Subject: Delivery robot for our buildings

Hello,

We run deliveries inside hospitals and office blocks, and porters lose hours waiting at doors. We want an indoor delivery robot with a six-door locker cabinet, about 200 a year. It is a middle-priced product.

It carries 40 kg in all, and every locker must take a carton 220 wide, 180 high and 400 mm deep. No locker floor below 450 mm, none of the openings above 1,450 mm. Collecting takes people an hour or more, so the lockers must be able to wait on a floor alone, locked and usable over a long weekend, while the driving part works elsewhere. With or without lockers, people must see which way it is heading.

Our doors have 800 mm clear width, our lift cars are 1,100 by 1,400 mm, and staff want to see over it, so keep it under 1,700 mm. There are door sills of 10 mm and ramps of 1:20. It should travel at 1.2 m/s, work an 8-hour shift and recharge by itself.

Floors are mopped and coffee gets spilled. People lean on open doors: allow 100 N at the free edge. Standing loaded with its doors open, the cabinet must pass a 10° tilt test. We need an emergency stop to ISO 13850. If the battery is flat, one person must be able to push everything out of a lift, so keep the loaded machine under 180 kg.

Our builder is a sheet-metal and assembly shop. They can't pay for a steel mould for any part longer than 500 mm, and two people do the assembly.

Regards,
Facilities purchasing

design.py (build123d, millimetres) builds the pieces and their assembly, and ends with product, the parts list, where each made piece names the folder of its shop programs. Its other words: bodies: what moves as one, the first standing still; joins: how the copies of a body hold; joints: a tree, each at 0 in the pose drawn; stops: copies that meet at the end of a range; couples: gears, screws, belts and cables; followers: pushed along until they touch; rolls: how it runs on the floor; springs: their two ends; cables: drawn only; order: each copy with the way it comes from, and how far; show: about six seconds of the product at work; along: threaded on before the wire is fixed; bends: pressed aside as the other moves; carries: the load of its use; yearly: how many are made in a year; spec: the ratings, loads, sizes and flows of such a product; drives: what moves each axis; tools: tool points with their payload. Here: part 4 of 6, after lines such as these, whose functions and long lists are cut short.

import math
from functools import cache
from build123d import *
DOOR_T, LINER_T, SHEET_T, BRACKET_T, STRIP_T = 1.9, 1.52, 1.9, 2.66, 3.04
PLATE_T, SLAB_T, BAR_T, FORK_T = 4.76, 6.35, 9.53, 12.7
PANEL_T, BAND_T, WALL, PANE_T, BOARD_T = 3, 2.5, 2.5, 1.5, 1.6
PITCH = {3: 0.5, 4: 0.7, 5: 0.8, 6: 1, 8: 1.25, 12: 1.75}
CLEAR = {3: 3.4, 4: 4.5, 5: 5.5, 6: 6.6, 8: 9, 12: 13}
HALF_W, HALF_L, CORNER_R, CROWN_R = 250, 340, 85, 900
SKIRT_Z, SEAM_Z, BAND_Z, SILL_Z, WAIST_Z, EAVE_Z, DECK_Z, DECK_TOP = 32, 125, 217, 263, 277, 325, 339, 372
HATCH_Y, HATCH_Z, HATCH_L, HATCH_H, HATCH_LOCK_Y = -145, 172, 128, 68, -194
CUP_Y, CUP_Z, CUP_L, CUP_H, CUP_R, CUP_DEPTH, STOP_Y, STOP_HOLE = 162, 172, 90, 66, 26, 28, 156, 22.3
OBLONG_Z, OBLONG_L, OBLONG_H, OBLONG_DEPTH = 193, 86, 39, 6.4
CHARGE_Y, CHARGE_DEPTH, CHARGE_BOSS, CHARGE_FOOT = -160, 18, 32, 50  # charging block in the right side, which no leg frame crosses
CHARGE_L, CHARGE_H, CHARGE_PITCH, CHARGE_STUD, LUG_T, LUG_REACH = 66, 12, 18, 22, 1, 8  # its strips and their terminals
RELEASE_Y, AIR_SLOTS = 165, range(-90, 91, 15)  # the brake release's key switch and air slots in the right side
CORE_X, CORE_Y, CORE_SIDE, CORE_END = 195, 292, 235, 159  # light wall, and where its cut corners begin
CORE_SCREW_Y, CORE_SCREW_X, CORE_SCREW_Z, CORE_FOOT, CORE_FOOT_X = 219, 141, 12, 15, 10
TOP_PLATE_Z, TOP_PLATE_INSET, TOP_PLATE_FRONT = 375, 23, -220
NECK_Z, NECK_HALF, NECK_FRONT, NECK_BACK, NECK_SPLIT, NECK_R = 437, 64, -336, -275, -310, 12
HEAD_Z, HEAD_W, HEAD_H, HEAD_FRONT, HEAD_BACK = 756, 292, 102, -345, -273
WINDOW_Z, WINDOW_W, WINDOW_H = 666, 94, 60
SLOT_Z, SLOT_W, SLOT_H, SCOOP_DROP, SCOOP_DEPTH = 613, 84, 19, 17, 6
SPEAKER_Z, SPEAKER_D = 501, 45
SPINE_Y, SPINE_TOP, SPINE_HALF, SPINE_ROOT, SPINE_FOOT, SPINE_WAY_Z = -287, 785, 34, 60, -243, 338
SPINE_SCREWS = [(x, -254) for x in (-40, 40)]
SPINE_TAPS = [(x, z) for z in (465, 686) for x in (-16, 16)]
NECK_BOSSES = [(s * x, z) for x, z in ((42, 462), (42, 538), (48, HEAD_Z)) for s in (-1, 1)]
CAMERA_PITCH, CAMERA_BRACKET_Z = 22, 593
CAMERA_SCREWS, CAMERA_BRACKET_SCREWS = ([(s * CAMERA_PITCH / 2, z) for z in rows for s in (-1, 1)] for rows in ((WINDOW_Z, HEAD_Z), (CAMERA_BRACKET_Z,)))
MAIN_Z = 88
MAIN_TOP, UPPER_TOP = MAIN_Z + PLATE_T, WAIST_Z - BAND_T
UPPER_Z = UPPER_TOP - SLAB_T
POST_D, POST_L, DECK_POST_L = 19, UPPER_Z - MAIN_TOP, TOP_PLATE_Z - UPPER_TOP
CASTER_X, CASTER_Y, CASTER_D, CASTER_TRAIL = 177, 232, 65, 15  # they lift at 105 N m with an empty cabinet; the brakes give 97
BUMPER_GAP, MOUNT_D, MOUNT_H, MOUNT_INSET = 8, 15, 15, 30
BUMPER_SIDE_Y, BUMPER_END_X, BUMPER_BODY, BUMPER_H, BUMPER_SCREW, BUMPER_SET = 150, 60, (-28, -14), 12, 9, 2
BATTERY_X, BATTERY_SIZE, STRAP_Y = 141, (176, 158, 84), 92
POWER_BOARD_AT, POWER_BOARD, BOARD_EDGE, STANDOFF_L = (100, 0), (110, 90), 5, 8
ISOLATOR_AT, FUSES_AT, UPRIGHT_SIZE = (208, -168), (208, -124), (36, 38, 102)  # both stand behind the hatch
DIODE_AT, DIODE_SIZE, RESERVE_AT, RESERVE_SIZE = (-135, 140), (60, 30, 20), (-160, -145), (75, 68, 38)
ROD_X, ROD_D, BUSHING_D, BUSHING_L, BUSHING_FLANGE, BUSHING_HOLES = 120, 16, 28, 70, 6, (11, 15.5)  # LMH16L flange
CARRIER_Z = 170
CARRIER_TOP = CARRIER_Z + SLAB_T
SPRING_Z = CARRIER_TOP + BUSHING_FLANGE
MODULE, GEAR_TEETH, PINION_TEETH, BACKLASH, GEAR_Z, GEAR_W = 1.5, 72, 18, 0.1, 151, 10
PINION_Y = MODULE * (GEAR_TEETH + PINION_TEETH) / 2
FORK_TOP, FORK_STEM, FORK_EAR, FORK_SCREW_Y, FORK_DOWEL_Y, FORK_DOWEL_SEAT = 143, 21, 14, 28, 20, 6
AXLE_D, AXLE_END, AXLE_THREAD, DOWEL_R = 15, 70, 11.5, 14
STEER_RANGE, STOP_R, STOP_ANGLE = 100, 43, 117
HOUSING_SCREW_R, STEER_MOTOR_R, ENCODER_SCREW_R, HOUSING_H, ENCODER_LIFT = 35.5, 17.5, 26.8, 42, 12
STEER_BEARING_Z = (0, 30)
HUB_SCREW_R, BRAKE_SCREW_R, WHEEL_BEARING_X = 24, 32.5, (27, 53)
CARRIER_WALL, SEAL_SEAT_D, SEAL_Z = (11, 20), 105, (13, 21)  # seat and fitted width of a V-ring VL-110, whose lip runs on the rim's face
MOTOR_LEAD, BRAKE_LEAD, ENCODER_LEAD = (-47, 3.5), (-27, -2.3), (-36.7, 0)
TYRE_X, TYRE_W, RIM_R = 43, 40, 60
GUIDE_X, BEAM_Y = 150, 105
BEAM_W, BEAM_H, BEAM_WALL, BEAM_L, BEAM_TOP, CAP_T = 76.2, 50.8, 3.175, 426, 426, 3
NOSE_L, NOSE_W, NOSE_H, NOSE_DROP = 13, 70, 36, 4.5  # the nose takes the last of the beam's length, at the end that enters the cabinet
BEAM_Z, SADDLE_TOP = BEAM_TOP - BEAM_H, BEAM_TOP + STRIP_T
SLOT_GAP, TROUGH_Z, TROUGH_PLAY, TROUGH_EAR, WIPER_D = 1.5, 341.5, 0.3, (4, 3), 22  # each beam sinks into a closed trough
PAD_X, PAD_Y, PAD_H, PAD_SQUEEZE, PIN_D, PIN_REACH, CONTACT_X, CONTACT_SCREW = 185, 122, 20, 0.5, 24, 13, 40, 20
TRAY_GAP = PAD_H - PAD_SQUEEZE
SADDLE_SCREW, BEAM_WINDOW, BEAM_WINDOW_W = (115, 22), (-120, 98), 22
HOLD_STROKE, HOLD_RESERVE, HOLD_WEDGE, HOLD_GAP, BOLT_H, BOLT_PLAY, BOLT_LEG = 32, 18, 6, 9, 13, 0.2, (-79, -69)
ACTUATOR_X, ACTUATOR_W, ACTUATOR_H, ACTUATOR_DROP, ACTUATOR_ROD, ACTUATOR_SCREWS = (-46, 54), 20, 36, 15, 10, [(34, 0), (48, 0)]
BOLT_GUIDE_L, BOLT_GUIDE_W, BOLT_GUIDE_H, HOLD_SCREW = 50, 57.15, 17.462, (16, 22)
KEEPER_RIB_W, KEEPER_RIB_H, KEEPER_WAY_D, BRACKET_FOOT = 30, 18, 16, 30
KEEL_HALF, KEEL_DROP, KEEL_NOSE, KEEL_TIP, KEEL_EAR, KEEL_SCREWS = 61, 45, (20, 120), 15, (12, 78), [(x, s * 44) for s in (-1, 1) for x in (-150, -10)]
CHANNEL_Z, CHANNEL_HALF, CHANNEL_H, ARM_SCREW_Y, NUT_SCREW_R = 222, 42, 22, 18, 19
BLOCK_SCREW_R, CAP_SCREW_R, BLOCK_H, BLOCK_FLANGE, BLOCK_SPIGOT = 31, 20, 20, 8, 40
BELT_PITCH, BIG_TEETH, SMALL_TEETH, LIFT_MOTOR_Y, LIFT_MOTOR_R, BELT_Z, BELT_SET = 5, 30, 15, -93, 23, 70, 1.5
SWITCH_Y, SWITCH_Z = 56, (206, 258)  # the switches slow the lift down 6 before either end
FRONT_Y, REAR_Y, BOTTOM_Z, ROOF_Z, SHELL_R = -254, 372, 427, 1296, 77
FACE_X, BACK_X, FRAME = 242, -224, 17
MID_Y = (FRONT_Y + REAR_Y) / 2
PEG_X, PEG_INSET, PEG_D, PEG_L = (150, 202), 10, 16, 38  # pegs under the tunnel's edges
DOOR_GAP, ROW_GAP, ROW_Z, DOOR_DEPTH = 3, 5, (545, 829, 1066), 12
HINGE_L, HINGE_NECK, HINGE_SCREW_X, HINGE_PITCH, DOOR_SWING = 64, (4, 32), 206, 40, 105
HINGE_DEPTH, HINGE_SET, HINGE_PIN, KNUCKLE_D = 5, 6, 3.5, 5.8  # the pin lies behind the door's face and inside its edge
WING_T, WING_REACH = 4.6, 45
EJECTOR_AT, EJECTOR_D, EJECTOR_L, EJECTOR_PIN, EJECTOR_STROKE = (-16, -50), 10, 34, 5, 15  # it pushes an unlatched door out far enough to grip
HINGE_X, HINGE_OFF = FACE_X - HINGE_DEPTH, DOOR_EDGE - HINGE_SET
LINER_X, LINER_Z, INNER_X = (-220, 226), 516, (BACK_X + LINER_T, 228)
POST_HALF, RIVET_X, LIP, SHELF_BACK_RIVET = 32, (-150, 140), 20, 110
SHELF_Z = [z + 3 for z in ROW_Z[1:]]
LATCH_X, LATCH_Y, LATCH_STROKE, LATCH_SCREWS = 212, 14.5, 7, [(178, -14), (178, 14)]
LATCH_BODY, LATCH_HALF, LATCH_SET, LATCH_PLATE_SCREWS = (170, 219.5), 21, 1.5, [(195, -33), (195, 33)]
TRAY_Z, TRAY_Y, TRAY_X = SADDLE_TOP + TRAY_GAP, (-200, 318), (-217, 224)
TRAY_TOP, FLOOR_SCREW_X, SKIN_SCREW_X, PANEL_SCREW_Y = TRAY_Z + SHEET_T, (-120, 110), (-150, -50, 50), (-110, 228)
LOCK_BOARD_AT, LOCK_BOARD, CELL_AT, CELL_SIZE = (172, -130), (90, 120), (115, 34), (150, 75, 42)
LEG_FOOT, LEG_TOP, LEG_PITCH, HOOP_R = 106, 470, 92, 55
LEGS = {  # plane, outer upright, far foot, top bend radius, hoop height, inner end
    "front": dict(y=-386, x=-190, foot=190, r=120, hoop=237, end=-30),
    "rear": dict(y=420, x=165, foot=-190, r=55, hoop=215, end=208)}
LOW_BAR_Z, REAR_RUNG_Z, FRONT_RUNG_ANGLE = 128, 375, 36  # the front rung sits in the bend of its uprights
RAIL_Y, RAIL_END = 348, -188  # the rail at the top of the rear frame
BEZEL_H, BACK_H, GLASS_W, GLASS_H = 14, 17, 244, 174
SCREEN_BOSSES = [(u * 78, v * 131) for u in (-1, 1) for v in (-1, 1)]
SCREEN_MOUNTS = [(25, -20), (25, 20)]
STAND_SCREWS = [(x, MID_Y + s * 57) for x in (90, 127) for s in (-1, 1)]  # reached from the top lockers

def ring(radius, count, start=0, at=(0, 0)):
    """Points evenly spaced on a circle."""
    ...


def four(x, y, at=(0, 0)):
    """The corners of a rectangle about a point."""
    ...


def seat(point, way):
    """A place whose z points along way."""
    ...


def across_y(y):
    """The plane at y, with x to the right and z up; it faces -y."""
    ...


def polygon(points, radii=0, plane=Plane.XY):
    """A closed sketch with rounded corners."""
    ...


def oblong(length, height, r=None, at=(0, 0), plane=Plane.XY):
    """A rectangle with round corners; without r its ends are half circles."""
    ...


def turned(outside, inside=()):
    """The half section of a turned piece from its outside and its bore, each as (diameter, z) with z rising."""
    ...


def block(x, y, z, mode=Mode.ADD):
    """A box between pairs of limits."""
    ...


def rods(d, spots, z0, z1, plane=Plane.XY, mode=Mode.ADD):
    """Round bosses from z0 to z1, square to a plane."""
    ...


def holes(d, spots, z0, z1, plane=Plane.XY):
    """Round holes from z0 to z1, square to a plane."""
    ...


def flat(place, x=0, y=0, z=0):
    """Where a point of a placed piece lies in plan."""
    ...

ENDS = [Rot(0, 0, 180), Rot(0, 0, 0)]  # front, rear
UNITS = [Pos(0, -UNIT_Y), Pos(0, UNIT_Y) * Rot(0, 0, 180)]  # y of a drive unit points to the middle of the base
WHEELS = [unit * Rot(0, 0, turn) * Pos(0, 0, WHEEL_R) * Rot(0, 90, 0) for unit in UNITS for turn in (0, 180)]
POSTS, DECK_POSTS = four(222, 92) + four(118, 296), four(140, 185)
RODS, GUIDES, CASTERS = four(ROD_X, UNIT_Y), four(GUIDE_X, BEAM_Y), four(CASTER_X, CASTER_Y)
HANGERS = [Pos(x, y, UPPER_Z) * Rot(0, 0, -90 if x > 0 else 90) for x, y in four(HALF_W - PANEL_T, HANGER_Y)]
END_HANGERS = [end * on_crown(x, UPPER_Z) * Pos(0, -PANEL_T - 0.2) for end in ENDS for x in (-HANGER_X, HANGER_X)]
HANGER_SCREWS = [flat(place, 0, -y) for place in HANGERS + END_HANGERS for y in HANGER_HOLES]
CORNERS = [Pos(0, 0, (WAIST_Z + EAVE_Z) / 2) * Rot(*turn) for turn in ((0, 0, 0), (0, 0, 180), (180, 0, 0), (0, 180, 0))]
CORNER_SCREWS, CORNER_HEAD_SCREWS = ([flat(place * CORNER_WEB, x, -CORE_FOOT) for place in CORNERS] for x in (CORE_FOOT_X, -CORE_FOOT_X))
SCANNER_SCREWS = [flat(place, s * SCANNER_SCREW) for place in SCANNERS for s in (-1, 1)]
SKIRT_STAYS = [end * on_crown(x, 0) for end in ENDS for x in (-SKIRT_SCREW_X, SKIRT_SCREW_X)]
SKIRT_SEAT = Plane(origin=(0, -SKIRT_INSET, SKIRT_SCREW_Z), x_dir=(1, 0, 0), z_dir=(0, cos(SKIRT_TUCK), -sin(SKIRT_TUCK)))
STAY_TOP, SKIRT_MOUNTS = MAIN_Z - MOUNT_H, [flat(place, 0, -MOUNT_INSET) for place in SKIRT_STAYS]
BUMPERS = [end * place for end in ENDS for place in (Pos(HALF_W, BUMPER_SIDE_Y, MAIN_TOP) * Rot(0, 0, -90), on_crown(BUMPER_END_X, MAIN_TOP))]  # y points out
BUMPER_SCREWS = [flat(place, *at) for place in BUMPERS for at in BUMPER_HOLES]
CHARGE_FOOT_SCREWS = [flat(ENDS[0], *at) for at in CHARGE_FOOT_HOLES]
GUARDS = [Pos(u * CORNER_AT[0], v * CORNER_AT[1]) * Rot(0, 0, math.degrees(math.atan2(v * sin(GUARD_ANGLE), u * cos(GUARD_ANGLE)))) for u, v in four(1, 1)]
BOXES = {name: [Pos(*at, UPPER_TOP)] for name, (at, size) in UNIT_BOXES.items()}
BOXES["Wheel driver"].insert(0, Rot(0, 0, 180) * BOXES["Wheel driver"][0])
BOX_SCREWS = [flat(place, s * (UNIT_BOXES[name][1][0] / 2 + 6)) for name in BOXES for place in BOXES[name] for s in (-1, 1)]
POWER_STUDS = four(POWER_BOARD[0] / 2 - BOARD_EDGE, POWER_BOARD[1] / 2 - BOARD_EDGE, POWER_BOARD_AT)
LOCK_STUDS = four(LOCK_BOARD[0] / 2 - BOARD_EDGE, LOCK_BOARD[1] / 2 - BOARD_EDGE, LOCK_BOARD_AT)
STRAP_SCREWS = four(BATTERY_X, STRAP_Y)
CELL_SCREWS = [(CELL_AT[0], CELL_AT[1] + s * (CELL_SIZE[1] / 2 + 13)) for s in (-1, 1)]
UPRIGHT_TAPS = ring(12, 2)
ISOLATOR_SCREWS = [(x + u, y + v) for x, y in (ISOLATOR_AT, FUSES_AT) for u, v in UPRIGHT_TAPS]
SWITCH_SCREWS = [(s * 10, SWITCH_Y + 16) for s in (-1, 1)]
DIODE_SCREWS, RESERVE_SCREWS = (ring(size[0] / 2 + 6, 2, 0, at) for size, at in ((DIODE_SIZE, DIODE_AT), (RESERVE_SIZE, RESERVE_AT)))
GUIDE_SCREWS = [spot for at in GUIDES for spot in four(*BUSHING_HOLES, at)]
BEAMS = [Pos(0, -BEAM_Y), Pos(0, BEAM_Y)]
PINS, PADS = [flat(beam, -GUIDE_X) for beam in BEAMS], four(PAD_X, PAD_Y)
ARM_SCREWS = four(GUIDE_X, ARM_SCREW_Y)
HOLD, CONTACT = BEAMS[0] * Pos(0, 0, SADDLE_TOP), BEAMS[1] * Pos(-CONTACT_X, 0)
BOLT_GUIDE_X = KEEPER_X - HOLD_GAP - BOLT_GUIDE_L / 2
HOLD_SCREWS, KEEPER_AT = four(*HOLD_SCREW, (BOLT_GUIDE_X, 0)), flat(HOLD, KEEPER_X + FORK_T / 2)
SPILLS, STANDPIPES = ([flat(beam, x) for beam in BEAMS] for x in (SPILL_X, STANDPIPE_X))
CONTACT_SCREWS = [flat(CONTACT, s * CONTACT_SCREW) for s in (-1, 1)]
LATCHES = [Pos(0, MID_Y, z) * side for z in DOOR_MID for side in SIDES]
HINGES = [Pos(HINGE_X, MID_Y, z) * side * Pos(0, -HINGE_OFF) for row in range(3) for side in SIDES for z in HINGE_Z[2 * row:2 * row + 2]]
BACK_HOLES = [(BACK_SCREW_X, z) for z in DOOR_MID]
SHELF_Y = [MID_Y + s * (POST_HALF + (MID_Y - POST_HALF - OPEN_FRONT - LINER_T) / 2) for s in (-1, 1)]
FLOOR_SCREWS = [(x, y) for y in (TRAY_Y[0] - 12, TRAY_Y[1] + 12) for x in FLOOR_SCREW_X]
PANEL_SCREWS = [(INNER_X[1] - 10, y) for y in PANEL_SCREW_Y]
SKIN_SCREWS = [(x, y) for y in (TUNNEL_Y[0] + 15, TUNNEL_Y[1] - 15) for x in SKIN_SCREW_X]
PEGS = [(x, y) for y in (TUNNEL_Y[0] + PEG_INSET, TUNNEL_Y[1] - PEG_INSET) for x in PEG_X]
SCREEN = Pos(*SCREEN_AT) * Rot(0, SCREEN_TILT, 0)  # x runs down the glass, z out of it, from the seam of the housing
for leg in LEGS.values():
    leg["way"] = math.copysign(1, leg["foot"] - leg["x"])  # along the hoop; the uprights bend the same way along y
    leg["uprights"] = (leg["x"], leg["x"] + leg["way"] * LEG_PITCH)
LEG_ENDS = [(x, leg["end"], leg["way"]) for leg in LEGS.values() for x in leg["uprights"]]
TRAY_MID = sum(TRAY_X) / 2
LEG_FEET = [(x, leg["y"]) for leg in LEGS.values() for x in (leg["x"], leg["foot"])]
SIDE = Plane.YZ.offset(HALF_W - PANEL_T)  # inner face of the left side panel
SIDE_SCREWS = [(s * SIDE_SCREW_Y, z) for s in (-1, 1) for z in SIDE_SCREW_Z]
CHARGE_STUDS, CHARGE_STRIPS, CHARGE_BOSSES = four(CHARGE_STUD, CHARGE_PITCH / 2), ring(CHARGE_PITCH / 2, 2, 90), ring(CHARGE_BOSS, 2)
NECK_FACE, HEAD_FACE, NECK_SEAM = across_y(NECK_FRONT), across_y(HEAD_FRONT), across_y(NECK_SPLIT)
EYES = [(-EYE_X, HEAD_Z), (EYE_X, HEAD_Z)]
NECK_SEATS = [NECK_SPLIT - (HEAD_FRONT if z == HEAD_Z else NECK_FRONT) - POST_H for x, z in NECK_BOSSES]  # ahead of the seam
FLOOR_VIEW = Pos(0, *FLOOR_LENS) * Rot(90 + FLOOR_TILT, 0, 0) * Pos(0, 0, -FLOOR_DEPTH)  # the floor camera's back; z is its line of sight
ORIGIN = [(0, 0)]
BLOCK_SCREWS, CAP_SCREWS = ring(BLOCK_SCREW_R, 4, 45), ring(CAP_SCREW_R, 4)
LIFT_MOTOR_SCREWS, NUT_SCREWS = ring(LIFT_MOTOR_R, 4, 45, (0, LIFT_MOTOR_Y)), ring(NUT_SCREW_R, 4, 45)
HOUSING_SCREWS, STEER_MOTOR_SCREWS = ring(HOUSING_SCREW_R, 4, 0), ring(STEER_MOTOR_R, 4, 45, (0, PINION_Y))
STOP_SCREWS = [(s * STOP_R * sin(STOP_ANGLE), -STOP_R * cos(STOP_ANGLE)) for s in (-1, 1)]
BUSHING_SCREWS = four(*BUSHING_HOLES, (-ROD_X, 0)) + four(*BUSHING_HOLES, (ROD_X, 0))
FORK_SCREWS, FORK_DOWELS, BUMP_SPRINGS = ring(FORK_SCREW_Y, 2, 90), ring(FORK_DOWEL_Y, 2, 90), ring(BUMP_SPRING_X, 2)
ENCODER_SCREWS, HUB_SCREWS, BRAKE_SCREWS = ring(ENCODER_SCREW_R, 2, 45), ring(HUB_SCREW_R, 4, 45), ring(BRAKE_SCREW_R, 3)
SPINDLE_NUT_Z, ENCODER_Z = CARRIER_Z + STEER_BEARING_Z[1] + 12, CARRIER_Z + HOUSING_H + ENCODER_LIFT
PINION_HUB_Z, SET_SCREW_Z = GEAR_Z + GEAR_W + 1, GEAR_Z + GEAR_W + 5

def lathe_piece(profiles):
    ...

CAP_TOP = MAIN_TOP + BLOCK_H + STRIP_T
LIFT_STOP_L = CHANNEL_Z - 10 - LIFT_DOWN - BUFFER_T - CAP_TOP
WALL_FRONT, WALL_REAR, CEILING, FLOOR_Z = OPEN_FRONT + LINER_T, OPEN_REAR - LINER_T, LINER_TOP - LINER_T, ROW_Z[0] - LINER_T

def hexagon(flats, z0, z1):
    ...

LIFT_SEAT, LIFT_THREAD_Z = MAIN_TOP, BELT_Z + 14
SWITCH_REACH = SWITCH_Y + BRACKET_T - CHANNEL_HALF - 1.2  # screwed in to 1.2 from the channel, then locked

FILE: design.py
def make_hatch_screw():
    with BuildPart() as part:
        revolve(turned([(5, -9), (5, 0), (17, 0), (17, 0.8), (14, 1.8)]), Axis.Z)
        block((-1, 1), (-5, 5), (0.8, 2), Mode.SUBTRACT)
    return part.part


CONTACT_H = 12.5  # with its pins pressed in by 2.5 of their 5 mm


def make_contact_block():
    with BuildPart() as part:
        extrude(oblong(2 * CONTACT_SCREW + 10, 16, 3), 3)
        extrude(oblong(30, 16, 2), 9)
        rods(3, [(5.5 * k, 0) for k in range(-2, 3)], 9, CONTACT_H)  # five spring pins, all pressed in to the same height
        holes(CLEAR[3], ring(CONTACT_SCREW, 2), 0, 3)
    return part.part


def make_contact_plate():
    with BuildPart() as part:
        extrude(oblong(2 * CONTACT_SCREW + 10, 22, 3), CONTACT_H - TRAY_GAP)
        holes(3, ring(CONTACT_SCREW, 2), -6, 0)
    return part.part


def make_cabinet_latch():
    """The actuator's case, z = 0 on the saddle that it hangs under: the screw lies over the motor, and the gears join them at the back."""
    (x0, x1), top = ACTUATOR_X, -STRIP_T
    with BuildPart() as part:
        extrude(oblong(ACTUATOR_W, ACTUATOR_H, 3, (0, top - ACTUATOR_H / 2), Plane.YZ.offset(x0)), x1 - x0)
        holes(ACTUATOR_ROD + 0.1, [(0, -ACTUATOR_DROP)], x0, x1 - 18, Plane.YZ)
        holes(4, ACTUATOR_SCREWS, top - 6, top)
    return part.part


def make_cabinet_latch_rod():
    end, axis_at = BOLT_LEG[1], [(0, -ACTUATOR_DROP)]
    with BuildPart() as part:
        rods(ACTUATOR_ROD, axis_at, end, end + 85, Plane.YZ)
        holes(5, axis_at, end, end + 13, Plane.YZ)
    return part.part


WING_FACE = HINGE_DEPTH - DOOR_T


def make_hinge_leaf():
    """The fixed leaf with its pin. The wing's two lugs stop on its shelf, and the door's edge stays 1 clear of its neck."""
    wall, screw_x, (thick, wide) = WALL_FRONT - MID_Y + HINGE_OFF, HINGE_SCREW_X - HINGE_X, HINGE_NECK
    swung = lambda x, y: flat(Rot(0, 0, -DOOR_SWING), x, y)
    neck, heel, back = swung(WING_FACE, -HINGE_SET)[1] + 1, -HINGE_SET - 3.5, WING_FACE - WING_T
    shelf = [swung(back - rise, y) for rise, y in ((0, -4), (0, -12), (thick, -12), (thick, -4))]
    with BuildPart() as part:
        block((screw_x - 7, heel), (wall, wall + 3), (-HINGE_L / 2, HINGE_L / 2))
        block((heel - thick, heel), (wall, shelf[2][1]), (-HINGE_L / 2, HINGE_L / 2))
        extrude(polygon(shelf), HINGE_L / 2, both=True)
        block((heel, 0), (neck, neck + thick), (-wide / 2, wide / 2))
        rods(KNUCKLE_D, ORIGIN, -wide / 2, wide / 2)
        rods(HINGE_PIN, ORIGIN, -HINGE_L / 2, HINGE_L / 2)
        holes(CLEAR[4], [(screw_x, s * HINGE_PITCH / 2) for s in (-1, 1)], -10, 10, Plane.XZ)
    return part.part


def make_hinge_wing():
    gap = HINGE_NECK[1] / 2 + 0.1
    with BuildPart() as part:
        block((WING_FACE - WING_T, WING_FACE), (-HINGE_SET, WING_REACH), (-HINGE_L / 2, HINGE_L / 2))
        rods(KNUCKLE_D, ORIGIN, -HINGE_L / 2, HINGE_L / 2)
        block((-5, 5), (-HINGE_SET, 4.2), (-gap, gap), Mode.SUBTRACT)
        holes(HINGE_PIN + 0.1, ORIGIN, -HINGE_L, HINGE_L)
    return part.part


def make_door_ejector():
    """z = 0 is the face of the centre post."""
    with BuildPart() as part:
        rods(EJECTOR_D, ORIGIN, -EJECTOR_L, 0)
        hexagon(13, 0, 2)
        holes(EJECTOR_PIN + 0.1, ORIGIN, 2 - EJECTOR_L, 2)
    return part.part


def make_ejector_pin():
    """Pressed in by the shut door."""
    door = FACE_X - DOOR_T - INNER_X[1]
    return lathe_piece(([(EJECTOR_PIN, -EJECTOR_STROKE - 8), (EJECTOR_PIN, door - 1), (EJECTOR_PIN - 2, door)],))


def make_latch():
    wall = -POST_HALF
    with BuildPart() as part:
        block(LATCH_BODY, (wall, -2), (-LATCH_HALF, LATCH_HALF))
        block((LATCH_X - 12, INNER_X[1]), (-26, 0), (-2.5, 2.5), Mode.SUBTRACT)
        block((LATCH_X - 3.6, LATCH_X + 3.6), (-LATCH_Y - 3.1, -LATCH_Y + 3.1), (-4.5, 18), Mode.SUBTRACT)
        holes(4, LATCH_SCREWS, -9, 0, across_y(wall))
    return part.part


def make_latch_bolt():
    with BuildPart() as part:
        nose = [(-3.5, -4.5), (-2, -4.5), (3.5, 2.5), (3.5, 18 - LATCH_STROKE), (-3.5, 18 - LATCH_STROKE)]
        extrude(polygon([(LATCH_X + x, z) for x, z in nose], 0, across_y(-LATCH_Y)), 3, both=True)
    return part.part


def make_touch_computer():
    with BuildPart() as part:
        extrude(oblong(GLASS_H - 0.6, GLASS_W - 0.6, 3, plane=Plane.XY.offset(BEZEL_H)), -PANE_T)
        extrude(oblong(GLASS_H - 9, GLASS_W - 9, 2, plane=Plane.XY.offset(BEZEL_H - PANE_T)), -21)
    return part.part


# ================================================================ places of all copies
UP, DOWN, LEFT, RIGHT, AHEAD, BEHIND = (0, 0, 1), (0, 0, -1), (1, 0, 0), (-1, 0, 0), (0, -1, 0), (0, 1, 0)


def over(spots, z):
    return [Pos(x, y, z) for x, y in spots]


def under(spots, z):
    return [Pos(x, y, z) * Rot(180, 0, 0) for x, y in spots]


def facing(way, spots, y):
    """Places on a wall at y, by x and z."""
    return [Pos(x, y, z) * Rot(-90 * way[1], 0, 0) for x, z in spots]


def each(frames, places):
    return [frame * place for frame in frames for place in places]


def on(plane, spots, z=0):
    return [plane.location * Pos(x, y, z) for x, y in spots]


BOTH_SIDES = ENDS[::-1]  # left, right
CUP = SIDE.location * Pos(CUP_Y, CUP_Z)
OBLONGS = [end * Plane(origin=(0, HALF_L, OBLONG_Z), x_dir=RIGHT, z_dir=BEHIND).location for end in ENDS]
CHARGE, RELEASE = (ENDS[0] * SIDE.location * Pos(y, HATCH_Z, PANEL_T) for y in (CHARGE_Y, RELEASE_Y))
TERMINALS = each([CHARGE], over(CHARGE_STRIPS, 0))
WAIST_MID = (WAIST_Z + EAVE_Z) / 2
SIDE_WALL, END_WALL = Plane.YZ.offset(CORE_X - PANEL_T), across_y(PANEL_T - CORE_Y)
LEG_CASTERS, BASE_CASTERS = over(LEG_FEET, 0), over(CASTERS, 0)
ARM_Z, DIVIDER_Y = CHANNEL_Z - BAR_T, (MID_Y - POST_HALF, MID_Y + POST_HALF)
STEER_BEARINGS = each(UNITS, [Pos(0, 0, CARRIER_Z + z) for z in STEER_BEARING_Z])
WHEEL_BEARINGS = each(WHEELS, [Pos(0, 0, z) for z in WHEEL_BEARING_X])
LIFT_BEARINGS, STEER_MOTORS = [Pos(0, 0, LIFT_SEAT + z) for z in (0, 10)], each(UNITS, [Pos(0, PINION_Y, CARRIER_TOP)])
LIFT_MOTOR, HERE = [Pos(0, LIFT_MOTOR_Y, MAIN_TOP)], [Pos()]
STOP_BUTTON = [CUP * Pos(STOP_Y - CUP_Y, 0, -CUP_DEPTH)]
FRONT_BEND = LEGS["front"]["r"]
EJECTORS = each(LATCHES, on(Plane.YZ.offset(INNER_X[1]), [EJECTOR_AT]))
TROUGH_FLOOR, KEEL_Z = TROUGH_Z + LINER_T, TRAY_Z - KEEL_DROP
RAIL_SEAT = Pos(LEGS["rear"]["uprights"][1], RAIL_Y, LEG_TOP) * Rot(90, 0, 0)
BEAM_END = Plane.YZ.offset(BEAM_L / 2).location * Pos(0, BEAM_TOP - BEAM_H / 2)
DIFFUSER_PLACES = each(BOTH_SIDES, on(SIDE_WALL, four(CORE_SCREW_Y, CORE_SCREW_Z, (0, WAIST_MID)), PANEL_T)
                       + on(END_WALL, four(CORE_SCREW_X, CORE_SCREW_Z, (0, WAIST_MID)), PANEL_T))
LATCH_PLATE_PLACES = each(LATCHES, facing(AHEAD, LATCH_PLATE_SCREWS, -POST_HALF - LINER_T))
SADDLE_SPOTS, HOLD_SPOTS = [flat(beam, *at) for beam in BEAMS for at in four(*SADDLE_SCREW)], [flat(BEAMS[0], *at) for at in HOLD_SCREWS]


def behind(screws, grip):
    """The places of the nuts for these screws."""
    return each(screws, under(ORIGIN, -grip))


WHITE, SILVER, DARK, TEAL = "white paint", "#d4d6d9 paint", "#2b2c2e paint", "#46bcc8 plastic"
BLACK, WHITE_ABS, GREY = "black plastic", "white plastic", "#909295 paint"
S235, DC01, S355, C45 = "mild steel S235", "steel DC01", "structural steel S355", "steel C45"
A5052, A6061, A6063 = "aluminium 5052-H32", "aluminium 6061-T6", "aluminium 6063-T6"

MADE = {  # material, finish, places
    "Front skirt": ("ABS", WHITE_ABS, HERE), "Rear skirt": ("ABS", WHITE_ABS, HERE),
    "Corner guard": ("rubber EPDM", "#8b8d90 rubber", GUARDS),
    "End panel": ("ABS", WHITE_ABS, ENDS), "Left panel": ("ABS", WHITE_ABS, HERE), "Right panel": ("ABS", WHITE_ABS, ENDS[:1]),
    "Panel rib": ("ABS", WHITE_ABS, each(BOTH_SIDES, [Pos(0, 0, z) for z in (SEAM_Z + 0.5, BAND_Z - PANEL_T - 0.5)])),
    "Hatch": ("ABS", WHITE_ABS, HERE), "Hatch frame": (S235, WHITE, HERE), "Stop cup": ("ABS", "#dcdddf plastic", [CUP]),
    "Oblong cover": ("ABS", "#e9eaec plastic", OBLONGS), "Charging block": ("PC V0", BLACK, [CHARGE]),
    "Charging strip": ("copper", "nickel", TERMINALS), "Charging bracket": (S235, "zinc steel", ENDS[:1]),
    "Sensor band": ("ABS", BLACK, ENDS),
    "Lower band": ("PC", TEAL, [Pos(0, 0, SILL_Z)]), "Upper band": ("PC", TEAL, [Pos(0, 0, DECK_Z) * Rot(180, 0, 0)]),
    "Side diffuser": ("acrylic", TEAL, each(BOTH_SIDES, on(SIDE_WALL, [(0, WAIST_MID)]))),
    "End diffuser": ("acrylic", TEAL, each(BOTH_SIDES, on(END_WALL, [(0, WAIST_MID)]))),
    "Waist corner": (A5052, "#46bcc8 paint", CORNERS),
    "Deck cover": ("ABS", WHITE_ABS, HERE), "Deck gasket": ("foam", "black rubber", HERE), "Deck plate": (A5052, "#dfe0e2 paint", HERE),
    "Beam trough": (A5052, DARK, BEAMS), "Trough end": (A5052, DARK, each(BEAMS, BOTH_SIDES)),
    "Neck front": ("PC-ABS", WHITE_ABS, HERE), "Neck back": ("PC-ABS", WHITE_ABS, HERE), "Neck spine": (S235, "zinc steel", HERE),
    "Visor": ("acrylic", BLACK, on(HEAD_FACE, [(0, HEAD_Z)], -PANE_T)), "Eye ring": ("acrylic", "#3fd0d4 plastic", on(HEAD_FACE, EYES, -PANE_T)),
    "Camera window": ("acrylic", "#17131a plastic", on(NECK_FACE, [(0, WINDOW_Z)], -PANE_T)),
    "Floor window": ("acrylic", "#17131a plastic", on(NECK_FACE, [(0, SLOT_Z)], -SCOOP_DEPTH - WALL - PANE_T)), "Camera bracket": (S235, "zinc steel", HERE),
    "Speaker grille": ("ABS", "#e4e4e6 plastic", on(NECK_FACE, [(0, SPEAKER_Z)], -PANE_T)),
    "Main plate": (S235, "zinc steel", HERE), "Upper plate": (A5052, "aluminium", HERE),
    "Chassis post": (A6061, "aluminium", over(POSTS, MAIN_TOP)), "Deck post": (A6061, "aluminium", over(DECK_POSTS, UPPER_TOP)),
    "Panel hanger": (S235, "zinc steel", HANGERS + END_HANGERS), "Skirt stay": (S235, "zinc steel", SKIRT_STAYS),
    "Battery strap": (DC01, "zinc steel", over([(-BATTERY_X, 0), (BATTERY_X, 0)], MAIN_TOP)),
    "Power board": ("FR4", "green", over([POWER_BOARD_AT], UPPER_TOP + STANDOFF_L)),
    "Carrier plate": (S235, "zinc steel", UNITS), "Spring guide": ("acetal (POM)", WHITE_ABS, over(RODS, 0)),
    "Suspension spring": ("spring steel", "blackened steel", over(RODS, SPRING_Z)),
    "Steering housing": (A6061, "aluminium", each(UNITS, [Pos(0, 0, CARRIER_Z)])), "Steering spindle": (C45, "blackened steel", UNITS),
    "Steering spacer": (A6061, "aluminium", each(UNITS, [Pos(0, 0, CARRIER_Z + 12)])),
    "Steering gear": (C45, "blackened steel", UNITS), "Steering pinion": (C45, "blackened steel", each(UNITS, [Pos(0, PINION_Y)])),
    "Wheel fork": (S235, "blackened steel", UNITS), "Wheel axle": (C45, "blackened steel", WHEELS[::2]),
    "Stator carrier": (A6061, "aluminium", WHEELS), "Wheel hub": (A6061, "aluminium", WHEELS), "Wheel rim": (A6061, "#2b2c2e aluminium", WHEELS),
    "Stator spacer": (A6061, "aluminium", each(WHEELS, [Pos(0, 0, 20)])), "Hub spacer": (A6061, "aluminium", each(WHEELS, [Pos(0, 0, 34)])),
    "Tyre": ("rubber NR", "black rubber", each(WHEELS, [Pos(0, 0, TYRE_X)])),
    "Lift block": (A6061, "aluminium", over(ORIGIN, MAIN_TOP)), "Bearing cap": (S235, "zinc steel", over(ORIGIN, MAIN_TOP + BLOCK_H)),
    "Lift stop": (A6061, "aluminium", over(ORIGIN, CAP_TOP)),
    "Lift channel": (S235, "zinc steel", HERE), "Lift arm": (S235, "zinc steel", over([(-GUIDE_X, 0), (GUIDE_X, 0)], ARM_Z)),
    "Switch bracket": (S235, "zinc steel", HERE), "Lift beam": (A6063, DARK, BEAMS),
    "Beam cap": ("ABS", "#3a3b3d plastic", each(BEAMS, [BEAM_END])), "Beam nose": ("ABS", "#3a3b3d plastic", each(BEAMS, [ENDS[0] * BEAM_END * Pos(0, 0, -NOSE_L)])),
    "Saddle strip": ("stainless steel 304", "stainless steel", [BEAMS[1] * Pos(0, 0, BEAM_TOP)]),
    "Latch saddle": ("stainless steel 304", "stainless steel", [BEAMS[0] * Pos(0, 0, BEAM_TOP)]),
    "Cabinet latch bolt": (C45, "zinc steel", [HOLD]), "Bolt guide": (S235, "zinc steel", [HOLD * Pos(BOLT_GUIDE_X, 0)]),
    "Locating pin": ("stainless steel 303", "stainless steel", under(PINS, TRAY_Z)),
    "Cabinet keeper": (C45, "zinc steel", over([KEEPER_AT], SADDLE_TOP)), "Keeper rib": (S235, DARK, over([KEEPER_AT], 0)),
    "Docking keel": ("acetal (POM)", BLACK, over(ORIGIN, KEEL_Z)), "Cabinet tray": (DC01, DARK, HERE),
    "Leg bracket": (DC01, DARK, [Pos(TRAY_MID, leg["end"]) * Rot(0, 0, 90 - 90 * leg["way"]) for leg in LEGS.values()]),
    "Cell strap": (DC01, "zinc steel", over([CELL_AT], TRAY_TOP)),
    "Lock board": ("FR4", "green", over([LOCK_BOARD_AT], TRAY_TOP + STANDOFF_L)),
    "Liner": (A5052, "#55575a paint", HERE), "Locker floor": (A5052, "#55575a paint", HERE),
    "Front divider": (A5052, "#55575a paint", HERE), "Rear divider": (A5052, "#55575a paint", HERE),
    "Latch plate": (DC01, "zinc steel", LATCHES), "Shelf": (A5052, "#55575a paint", [Pos(0, y, z) for z in SHELF_Z for y in SHELF_Y]),
    "Cabinet shell": (A5052, WHITE, HERE), "Door surround": (A6063, WHITE, HERE), "Back surround": (A6063, WHITE, HERE),
    "Back panel": (DC01, WHITE, HERE), "Service panel": (DC01, GREY, HERE), "Guide peg": (A6061, "aluminium", over(PEGS, TRAY_Z - SHEET_T - PEG_L)),
    "Lower door": (A5052, WHITE, LATCHES[:2]), "Middle door": (A5052, WHITE, LATCHES[2:4]),
    "Top front door": (A5052, WHITE, LATCHES[4:5]), "Top rear door": (A5052, WHITE, LATCHES[4:5]), "Striker": (A5052, WHITE, LATCHES),
    "Screen bezel": ("PC-ABS", "#939598 plastic", [SCREEN]), "Screen back": ("PC-ABS", WHITE_ABS, [SCREEN]), "Screen stand": ("PC-ABS", WHITE_ABS, HERE),
    "Front long upright": (S355, SILVER, HERE), "Front short upright": (S355, SILVER, HERE), "Front hoop": (S355, SILVER, HERE),
    "Rear long upright": (S355, SILVER, HERE), "Rear short upright": (S355, SILVER, HERE), "Rear hoop": (S355, SILVER, HERE),
    "Front rung": (S355, SILVER, [Pos(LEGS["front"]["x"], LEGS["front"]["y"] + FRONT_BEND, LEG_TOP - FRONT_BEND) * Rot(-FRONT_RUNG_ANGLE, 0, 0) * Pos(0, 0.3 - FRONT_BEND)]),
    "Rear rung": (S355, SILVER, [Pos(LEGS["rear"]["uprights"][1], LEGS["rear"]["y"], REAR_RUNG_Z), RAIL_SEAT]),
    "Rear rail": (S355, SILVER, [RAIL_SEAT * Rot(0, 0, 180)]),
    "Low bar": (S355, SILVER, [Pos(LEGS["rear"]["foot"], LEGS["rear"]["y"], LOW_BAR_Z)]),
    "Tube plug": (S235, SILVER,
                  over(LEG_FEET, LEG_FOOT) + [Pos(x, y, LEG_TOP) * Rot(90 * way, 0, 0) for x, y, way in LEG_ENDS]),
}

SCREWS = {  # standard, places; machine screws have a locking patch of nylon, which is safe on plastics
    "Post foot screw": ("ISO4762 M6x16", under(POSTS + RODS, MAIN_Z)), "Post head screw": ("ISO10642 M6x16", over(POSTS, UPPER_TOP)),
    "Rod head screw": ("ISO4762 M6x16", over(RODS, UPPER_TOP)), "Deck post screw": ("ISO4762 M6x16", under(DECK_POSTS, UPPER_Z)),
    "Deck plate screw": ("ISO7380 M6x16", over(DECK_POSTS, TOP_PLATE_Z + PLATE_T)),
    "Hanger screw": ("ISO7380 M4x10", under(HANGER_SCREWS, UPPER_Z - PLATE_T)), "Stay screw": ("ISO7380 M4x6", under(SKIRT_MOUNTS, STAY_TOP - BRACKET_T)),
    "Skirt screw": ("ISO7380 M4x12", each(SKIRT_STAYS, [SKIRT_SEAT.offset(0.1).location])),
    "Side panel screw": ("ISO7380 M3x8", each(BOTH_SIDES, on(SIDE, SIDE_SCREWS, PANEL_T))),
    "Corner foot screw": ("ISO7380 M4x10", over(CORNER_SCREWS, WAIST_Z + SHEET_T)), "Corner head screw": ("ISO7380 M4x8", over(CORNER_HEAD_SCREWS, EAVE_Z + BAND_T)),
    "Diffuser screw": ("ISO7380 M3x8", DIFFUSER_PLACES), "Module screw": ("ISO7380 M4x8", over(DIODE_SCREWS + RESERVE_SCREWS, MAIN_TOP + 2)),
    "Bumper switch screw": ("ISO7380 M3x16", over(BUMPER_SCREWS, MAIN_TOP + BUMPER_H)),
    "Scanner screw": ("ISO4762 M3x14", under(SCANNER_SCREWS, UPPER_Z)), "Box screw": ("ISO7380 M4x8", over(BOX_SCREWS, UPPER_TOP + 2)),
    "Board screw": ("ISO7380 M3x6", over(POWER_STUDS, UPPER_TOP + STANDOFF_L + BOARD_T) + over(LOCK_STUDS, TRAY_TOP + STANDOFF_L + BOARD_T)),
    "Strap screw": ("ISO7380 M4x8", over(STRAP_SCREWS, MAIN_TOP + LINER_T) + over(CELL_SCREWS, TRAY_TOP + LINER_T)),
    "Isolator screw": ("ISO7380 M4x12", under(ISOLATOR_SCREWS, MAIN_Z)), "Switch bracket screw": ("ISO7380 M4x8", over(SWITCH_SCREWS, MAIN_TOP + BRACKET_T)),
    "Strip screw": ("ISO7380 M3x6", each([CHARGE], under(CHARGE_STUDS, -WALL))), "Terminal screw": ("ISO7380 M4x6", each(TERMINALS, under(ORIGIN, -LUG_T - 0.5))),
    "Charging block screw": ("TAPPING 3.9x16", each([CHARGE], under(CHARGE_BOSSES, -CHARGE_DEPTH - PLATE_T))),
    "Charging bracket screw": ("ISO4762 M5x12", over(CHARGE_FOOT_SCREWS, MAIN_TOP + PLATE_T)),
    "Floor camera screw": ("ISO7380 M4x8", each([FLOOR_VIEW], under(ring(CAMERA_PITCH / 2, 2), -BRACKET_T))),
    "Camera bracket screw": ("ISO7380 M4x8", facing(AHEAD, CAMERA_BRACKET_SCREWS, SPINE_Y - BRACKET_T)),
    "Spine screw": ("ISO4762 M6x20", over(SPINE_SCREWS, UPPER_TOP + SLAB_T)), "Camera screw": ("ISO7380 M4x12", facing(BEHIND, CAMERA_SCREWS, SPINE_Y + SLAB_T)),
    "Neck back screw": ("ISO7380 M4x10", facing(BEHIND, SPINE_TAPS, NECK_BACK)), "Neck seam screw": ("TAPPING 3.9x13", [facing(BEHIND, [at], NECK_SPLIT - z + WALL)[0] for at, z in zip(NECK_BOSSES, NECK_SEATS)]),
    "Bushing screw": ("ISO4762 M4x12", each(UNITS, over(BUSHING_SCREWS, SPRING_Z))), "Guide screw": ("ISO4762 M4x12", under(GUIDE_SCREWS, UPPER_Z - BUSHING_FLANGE)),
    "Housing screw": ("ISO4762 M5x12", each(UNITS, over(HOUSING_SCREWS, CARRIER_TOP + 6))),
    "Steering motor screw": ("ISO4762 M4x12", each(UNITS, under(STEER_MOTOR_SCREWS, CARRIER_Z))),
    "Encoder screw": ("ISO7380 M3x8", each(UNITS, over(ENCODER_SCREWS, ENCODER_Z + 3))),
    "Stop screw": ("ISO4762 M6x6", each(UNITS, under(STOP_SCREWS, CARRIER_Z))), "Stop dog": ("ISO4762 M6x6", each(UNITS, over([(0, -STOP_R)], GEAR_Z + GEAR_W))),
    "Fork screw": ("ISO4762 M6x30", each(UNITS, under(FORK_SCREWS, FORK_TOP - FORK_EAR))),
    "Pinion set screw": ("ISO4026 M4x6", each(UNITS, [seat((9.5, PINION_Y, SET_SCREW_Z), LEFT)])),

    "Hub screw": ("ISO7380 M4x10", each(WHEELS, over(HUB_SCREWS, 61))), "Brake screw": ("ISO7380 M3x16", each(WHEELS, under(BRAKE_SCREWS, CARRIER_WALL[0]))),
    "Block screw": ("ISO4762 M5x12", under(BLOCK_SCREWS, MAIN_Z)), "Cap screw": ("ISO7380 M4x10", over(CAP_SCREWS, CAP_TOP)),
    "Lift motor screw": ("ISO4762 M4x12", under(LIFT_MOTOR_SCREWS, MAIN_Z)), "Ball nut screw": ("ISO4762 M5x16", under(NUT_SCREWS, CHANNEL_Z - 10)),
    "Pulley set screw": ("ISO4026 M4x6", [seat((10.5, y, BELT_Z + 10), LEFT) for y in (0, LIFT_MOTOR_Y)]),
    "Arm screw": ("ISO4762 M6x12", over(ARM_SCREWS, CHANNEL_Z + PLATE_T)), "Lift rod screw": ("ISO7380 M8x20", under(GUIDES, ARM_Z)),
    "Beam screw": ("ISO7380 M8x20", over(GUIDES, BEAM_Z + BEAM_WALL)), "Pin screw": ("ISO7380 M8x12", over(PINS, TRAY_TOP)),
    "Saddle screw": ("ISO7380 M4x12", over(SADDLE_SPOTS, SADDLE_TOP)), "Cabinet latch screw": ("ISO7380 M4x8", each([HOLD], over(ACTUATOR_SCREWS, 0))),
    "Latch rod screw": ("ISO4762 M5x20", [HOLD * seat((BOLT_LEG[0], 0, -ACTUATOR_DROP), RIGHT)]),
    "Bolt guide screw": ("ISO10642 M4x30", over(HOLD_SPOTS, SADDLE_TOP + BOLT_GUIDE_H)), "Keeper screw": ("ISO4762 M6x12", over([KEEPER_AT], TRAY_TOP + KEEPER_RIB_H)),
    "Keel screw": ("ISO10642 M6x20", under(KEEL_SCREWS, KEEL_Z - BAR_T)),
    "Keel spacer screw": ("ISO7380 M6x12", over(KEEL_SCREWS[:2], TRAY_TOP + BRACKET_T) + over(KEEL_SCREWS[2:], TRAY_TOP)),
    "Contact block screw": ("ISO7380 M3x8", over(CONTACT_SCREWS, SADDLE_TOP + 3)), "Contact plate screw": ("ISO7380 M3x6", over(CONTACT_SCREWS, TRAY_TOP)),
    "Pad screw": ("ISO7380 M8x10", over(PADS, TRAY_TOP)), "Floor screw": ("ISO7380 M4x8", over(FLOOR_SCREWS, ROW_Z[0])),
    "Service panel screw": ("ISO7380 M4x6", under(PANEL_SCREWS, FLOOR_Z - SHEET_T - 2)),  # their tips are the panel's pegs
    "Shell screw": ("ISO7380 M4x8", under(SKIN_SCREWS, TRAY_Z - SHEET_T)), "Guide peg screw": ("ISO7380 M4x12", over(PEGS, TRAY_TOP)),
    "Surround screw": ("ISO7380 M4x8", facing(BEHIND, BACK_HOLES, WALL_FRONT) + facing(AHEAD, BACK_HOLES, WALL_REAR)),
    "Hinge screw": ("ISO7380 M4x10", each(HINGES, facing(BEHIND, [(HINGE_SCREW_X - HINGE_X, s * HINGE_PITCH / 2) for s in (-1, 1)], WALL_FRONT - MID_Y + HINGE_OFF + 3))),
    "Latch screw": ("ISO7380 M4x8", each(LATCHES, facing(AHEAD, LATCH_SCREWS, -POST_HALF - LINER_T))),
    "Latch plate screw": ("ISO7380 M4x6", LATCH_PLATE_PLACES),
    "Leg bolt": ("ISO4762 M12x20", [Pos(x, y + way * BRACKET_T, LEG_TOP) * Rot(-90 * way, 0, 0) for x, y, way in LEG_ENDS]),
    "Stand screw": ("TAPPING 3.9x13", under(STAND_SCREWS, ROOF_Z - SHEET_T)),
    "Screen mount screw": ("ISO7380 M4x12", each([SCREEN], over(SCREEN_MOUNTS, WALL - BACK_H))),
    "Screen seam screw": ("TAPPING 3.9x13", each([SCREEN], under(SCREEN_BOSSES, -WALL))),
}


def thread(male, d, start, end, pitch=None):
    return {"male": male, "d": d, "pitch": pitch or PITCH[d], "from": list(start), "to": list(end)}


def taps(d, spots, z0, z1):
    return [thread(False, d, (x, y, z0), (x, y, z1)) for x, y in spots]


def bought(name, finish, grams, places, threads=None, material=None):
    entry = {"bought": name, "finish": finish, "grams": grams, "threads": threads, "material": material}
    return {key: value for key, value in entry.items() if value}, places


HUB_MOTOR = "frameless outer-rotor brushless motor 24 V 100 W, air gap 104 x 20, 4 N m"
HUB_BRAKE, HUB_ENCODER = "hollow-shaft spring-applied brake 71 mm, 24 V 10 W, 4 N m", "magnetic ring encoder 4096 counts"
STEER_MOTOR, STEER_ENCODER = "planetary gear motor 42 mm 24 V 30 W 50:1, 2.5 N m", "hollow-shaft absolute encoder 14 bit, bore 20"
LIFT_DRIVE = "planetary gear motor 57 mm 24 V 100 W 10:1 with encoder and brake 0.5 N m"
BALL_SCREW, LIFT_BEARING = "ball screw SFU1605, 16 x 5", "angular contact ball bearing 7201"
BASE_CASTER, LEG_CASTER = "twin-wheel swivel castor 65 mm, M12 stem, 60 kg", "swivel castor 60 mm, M12 stem, 40 kg"
HINGE, EJECTOR = "concealed weld-on hinge, runs dry, with stop at 105 degrees", "spring plunger M10 x 1, stroke 15, 4 to 8 N"
LATCH = "solenoid latch 12 V 1 A with door switch and release lever"
HOLD_LATCH = "linear actuator 24 V 0.5 A, stroke 50, 200 N at 5 mm/s, self-locking, with potentiometer"
STOP, RELEASE_KEY = "emergency stop button 22 mm, three NC contacts", "key switch 22 mm, 24 V 5 A, key comes out only when off"
LIFT_ROD_L, STEEL, RUBBER = BEAM_Z - CHANNEL_Z, "steel", "black rubber"

BOUGHT = {
    "Stator": bought(HUB_MOTOR, "copper", 540, WHEELS), "Rotor": bought(HUB_MOTOR, STEEL, 235, WHEELS),
    "Brake": bought(HUB_BRAKE, "blackened steel", 360, WHEELS, taps(3, BRAKE_SCREWS, 20, 28)), "Brake disc": bought(HUB_BRAKE, STEEL, 28, WHEELS),
    "Wheel seal": bought("V-ring VL-110, NBR", RUBBER, 15, WHEELS, material="rubber NBR"),
    "Motor lead grommet": bought("rubber grommet 7 x 4.4", RUBBER, 0.4, each(WHEELS, under([MOTOR_LEAD], CARRIER_WALL[1])), material="rubber"),
    "Wheel encoder head": bought(HUB_ENCODER, "green plastic", 1, WHEELS), "Wheel encoder ring": bought(HUB_ENCODER, BLACK, 15, WHEELS),
    "Wheel bearing inner": bought("BEARING 6902", None, None, WHEEL_BEARINGS), "Wheel bearing outer": bought("BEARING 6902", None, None, WHEEL_BEARINGS),
    "Axle nut": bought("self-locking bearing nut GUK 15 x 1", STEEL, 13, each(WHEELS, [Pos(0, 0, 60)]), [thread(False, 15, (0, 0, 0), (0, 0, 8.6), 1)]),
    "Carrier dowel": bought("ISO2338 5x30", None, None, each(WHEELS[::2], [Pos(DOWEL_R, 0, -15)])),
    "Fork dowel": bought("ISO2338 4x20", None, None, each(UNITS, over(FORK_DOWELS, FORK_TOP - FORK_DOWEL_SEAT))),
    "Steering bearing inner": bought("BEARING 6005", None, None, STEER_BEARINGS), "Steering bearing outer": bought("BEARING 6005", None, None, STEER_BEARINGS),
    "Spindle nut": bought("self-locking bearing nut GUK 25 x 1.5", STEEL, 40, each(UNITS, [Pos(0, 0, SPINDLE_NUT_Z)]), [thread(False, 25, (0, 0, 0), (0, 0, 10.5), 1.5)]),
    "Encoder standoff": bought("hexagon standoff M3 x 12, male and female", "brass", 3, each(UNITS, over(ENCODER_SCREWS, ENCODER_Z - ENCODER_LIFT)),
                               [thread(True, 3, (0, 0, 0), (0, 0, -6)), *taps(3, ORIGIN, ENCODER_LIFT, ENCODER_LIFT - 6)]),
    "Steering encoder": bought(STEER_ENCODER, BLACK, 60, each(UNITS, [Pos(0, 0, ENCODER_Z)])),
    "Steering encoder ring": bought(STEER_ENCODER, STEEL, 30, each(UNITS, [Pos(0, 0, ENCODER_Z)])),
    "Steering motor": bought(STEER_MOTOR, "#303134 paint", 520, STEER_MOTORS, taps(4, ring(STEER_MOTOR_R, 4, 45), 0, 9)),
    "Steering motor shaft": bought(STEER_MOTOR, STEEL, 15, STEER_MOTORS),
    "Suspension rod": bought("ground shaft 16 mm, both ends tapped M6", "chrome", 270, over(RODS, MAIN_TOP), taps(6, ORIGIN, 0, 18) + taps(6, ORIGIN, POST_L, POST_L - 18)),
    "Suspension bushing": bought("linear ball bushing LMH16LUU", STEEL, 180, over(RODS, CARRIER_TOP)),
    "Droop buffer": bought("rubber buffer ring 28 x 16", RUBBER, 6, over(RODS, MAIN_TOP), material="rubber"),
    "Bump spring": bought("cellular polyurethane bump spring 40 x 92 with M6 stud, 19 N/mm", "#d9c58c rubber", 60, each(UNITS, over(BUMP_SPRINGS, CARRIER_TOP)),
                          [thread(True, 6, (0, 0, 0), (0, 0, -10))], "foam"),
    "Base caster stem": bought(BASE_CASTER, "zinc steel", 110, BASE_CASTERS, [thread(True, 12, (0, 0, MAIN_Z), (0, 0, MAIN_Z + 20))]),
    "Base caster fork": bought(BASE_CASTER, BLACK, 160, BASE_CASTERS),
    "Base caster wheel": bought(BASE_CASTER, RUBBER, 150, each(BASE_CASTERS, [Pos(0, CASTER_TRAIL, CASTER_D / 2) * Rot(0, 90, 0)])),
    "Caster nut": bought("ISO7040 M12", None, None, over(CASTERS, MAIN_TOP)),
    "Ball screw": bought(BALL_SCREW, STEEL, 290, HERE, [thread(True, 12, (0, 0, LIFT_THREAD_Z), (0, 0, LIFT_SEAT), 1)]),
    "Ball nut": bought(BALL_SCREW, STEEL, 190, over(ORIGIN, CHANNEL_Z)),
    "Lift bearing inner": bought(LIFT_BEARING, STEEL, 12, LIFT_BEARINGS), "Lift bearing outer": bought(LIFT_BEARING, STEEL, 25, LIFT_BEARINGS),
    "Ball screw lock nut": bought("self-locking bearing nut GUK 12 x 1", STEEL, 10, under(ORIGIN, LIFT_SEAT), [thread(False, 12, (0, 0, 0), (0, 0, 7.6), 1)]),
    "Lift motor": bought(LIFT_DRIVE, "#303134 paint", 1700, LIFT_MOTOR, taps(4, ring(LIFT_MOTOR_R, 4, 45), 0, 9)), "Lift motor shaft": bought(LIFT_DRIVE, STEEL, 24, LIFT_MOTOR),
    "Screw pulley": bought("timing pulley HTD 5M, 30 teeth", "aluminium", 60, over(ORIGIN, BELT_Z), [thread(False, 4, (12, 0, 10), (5, 0, 10))]),
    "Motor pulley": bought("timing pulley HTD 5M, 15 teeth", "aluminium", 18, over([(0, LIFT_MOTOR_Y)], BELT_Z), [thread(False, 4, (11, 0, 10), (5, 0, 10))]),
    "Lift belt": bought("toothed belt HTD 300-5M-9, 5 mm pitch", RUBBER, 10, HERE, material="rubber"),
    "Lower lift buffer": bought("polyurethane washer 28 x 18 x 6, 90 Shore A", RUBBER, 3, over(ORIGIN, CAP_TOP + LIFT_STOP_L), material="TPU"),
    "Upper lift buffer": bought("rubber buffer ring 26 x 16", RUBBER, 7, over(GUIDES, CHANNEL_Z), material="rubber"),
    "Lift rod": bought("ground shaft 16 mm, both ends tapped M8", "chrome", 245, over(GUIDES, CHANNEL_Z), taps(8, ORIGIN, 0, 18) + taps(8, ORIGIN, LIFT_ROD_L, LIFT_ROD_L - 18)),
    "Lift bushing": bought("flanged plain bushing 16 x 70, bronze and PTFE liners, LMH16L mounting", STEEL, 210, under(GUIDES, UPPER_Z)),
    "Limit switch": bought("inductive proximity switch M8 24 V", "nickel", 20, facing(BEHIND, [(0, z) for z in SWITCH_Z], SWITCH_Y + BRACKET_T), [thread(True, 8, (0, 0, 0), (0, 0, -SWITCH_REACH), 1)]),
    "Rubber pad": bought("polyurethane buffer 30 x 20, 90 Shore A, tapped M8", RUBBER, 28, under(PADS, TRAY_Z), taps(8, ORIGIN, 0, 10)),
    "Cabinet latch": bought(HOLD_LATCH, BLACK, 110, [HOLD], taps(4, ACTUATOR_SCREWS, -STRIP_T, -STRIP_T - 6)),
    "Cabinet latch rod": bought(HOLD_LATCH, "aluminium", 15, [HOLD], [thread(False, 5, (BOLT_LEG[1], 0, -ACTUATOR_DROP), (BOLT_LEG[1] + 13, 0, -ACTUATOR_DROP))]),
    "Keel spacer": bought("hexagon spacer M6 x 45, tapped at both ends", "blackened steel", 45, over(KEEL_SCREWS, KEEL_Z),
                          taps(6, ORIGIN, 0, 15) + taps(6, ORIGIN, KEEL_DROP, KEEL_DROP - 15)),
    "Floor plug": bought("rubber blanking plug 16", RUBBER, 1, under([KEEPER_AT], ROW_Z[0]), material="rubber"),
    "Rod wiper": bought("rod wiper 16 x 22, NBR", RUBBER, 1, over(GUIDES, TROUGH_FLOOR), material="rubber NBR"),
    "Cable standpipe": bought("rubber cable sleeve 24 x 20", RUBBER, 4, over(STANDPIPES, TROUGH_Z), material="rubber"),
    "Drain grommet": bought("rubber grommet 12 x 8", RUBBER, 1, over(SPILLS, TROUGH_Z), material="rubber"),
    "Drain tube": bought("PVC tube 8 x 6", "clear", 7, over(SPILLS, 0), material="PVC"),
    "Beam rivet nut": bought("knurled flush rivet nut M4 x 10", "zinc steel", 1, over(SADDLE_SPOTS + HOLD_SPOTS, BEAM_TOP), taps(4, ORIGIN, 0, -10)),
    "Contact block": bought("spring contact connector, 5 poles 5 A", BLACK, 12, [CONTACT * Pos(0, 0, SADDLE_TOP)]),
    "Contact plate": bought("contact pad connector, 5 poles 5 A", BLACK, 12, [CONTACT * Pos(0, 0, TRAY_Z)], taps(3, ring(CONTACT_SCREW, 2), 0, -6)),
    "Battery": bought("LiFePO4 battery pack 25.6 V 15 Ah with protection board, thermistor and charge gauge on CAN", "#2f6fc0 plastic", 3700, over([(-BATTERY_X, 0), (BATTERY_X, 0)], MAIN_TOP)),
    "Isolator": bought("two-pole battery isolator switch 100 A with 80 A fuse", "#c0281e plastic", 220, over([ISOLATOR_AT], MAIN_TOP), taps(4, UPRIGHT_TAPS, 0, 9)),
    "Fuse box": bought("blade fuse box 32 V with return bar: 30, 30, 25, 7.5 and 3 A", BLACK, 150, over([FUSES_AT], MAIN_TOP), taps(4, UPRIGHT_TAPS, 0, 9)),
    "Reserve battery": bought("LiFePO4 battery pack 25.6 V 1.1 Ah with charger, protection board, thermistor and 3 A fuse", "#2f6fc0 plastic", 350, over([RESERVE_AT], MAIN_TOP)),
    "Release key switch": bought(RELEASE_KEY, "nickel", 45, [RELEASE], [thread(True, 22, (0, 0, 0), (0, 0, -14), 1)]),
    "Release switch nut": bought(RELEASE_KEY, "nickel", 5, behind([RELEASE], PANEL_T), [thread(False, 22, (0, 0, 0), (0, 0, 4), 1)]),
    "Ring terminal": bought("angled crimp ring terminal M4, 2.5 mm2", "nickel", 1, TERMINALS, material="copper"),
    "Terminal washer": bought("DIN137 M4", None, None, each(TERMINALS, under(ORIGIN, -LUG_T))),  # captive on its screw
    "Bumper switch": bought("plunger limit switch 24 V 2 A, NC with positive opening, 7 mm overtravel", BLACK, 14, BUMPERS),
    "Skirt mount": bought("rubber mount 15 x 15, M4 stud and tapped, 45 Shore A", RUBBER, 7, over(SKIRT_MOUNTS, STAY_TOP),
                          [thread(True, 4, (0, 0, MOUNT_H), (0, 0, MOUNT_H + 8)), *taps(4, ORIGIN, 0, 4.5)]),
    "Charge guard": bought("ideal diode module 30 V 20 A with 15 A fuse", DARK, 60, over([DIODE_AT], MAIN_TOP)),
    "Wheel driver": bought("two-axis servo driver 24 V 15 A with brake outputs and a brake release input, CAN", DARK, 400, BOXES["Wheel driver"]),
    "Servo driver": bought("three-axis servo driver 24 V 8 A with brake output, CAN", DARK, 280, BOXES["Servo driver"]),
    "Contactor": bought("three-pole safety contactor 24 V 40 A, two channels", "#e0b820 plastic", 320, BOXES["Contactor"]),
    "Computer": bought("fanless computer 24 V 25 W with Wi-Fi, 4G and CAN", "aluminium", 800, BOXES["Computer"]),
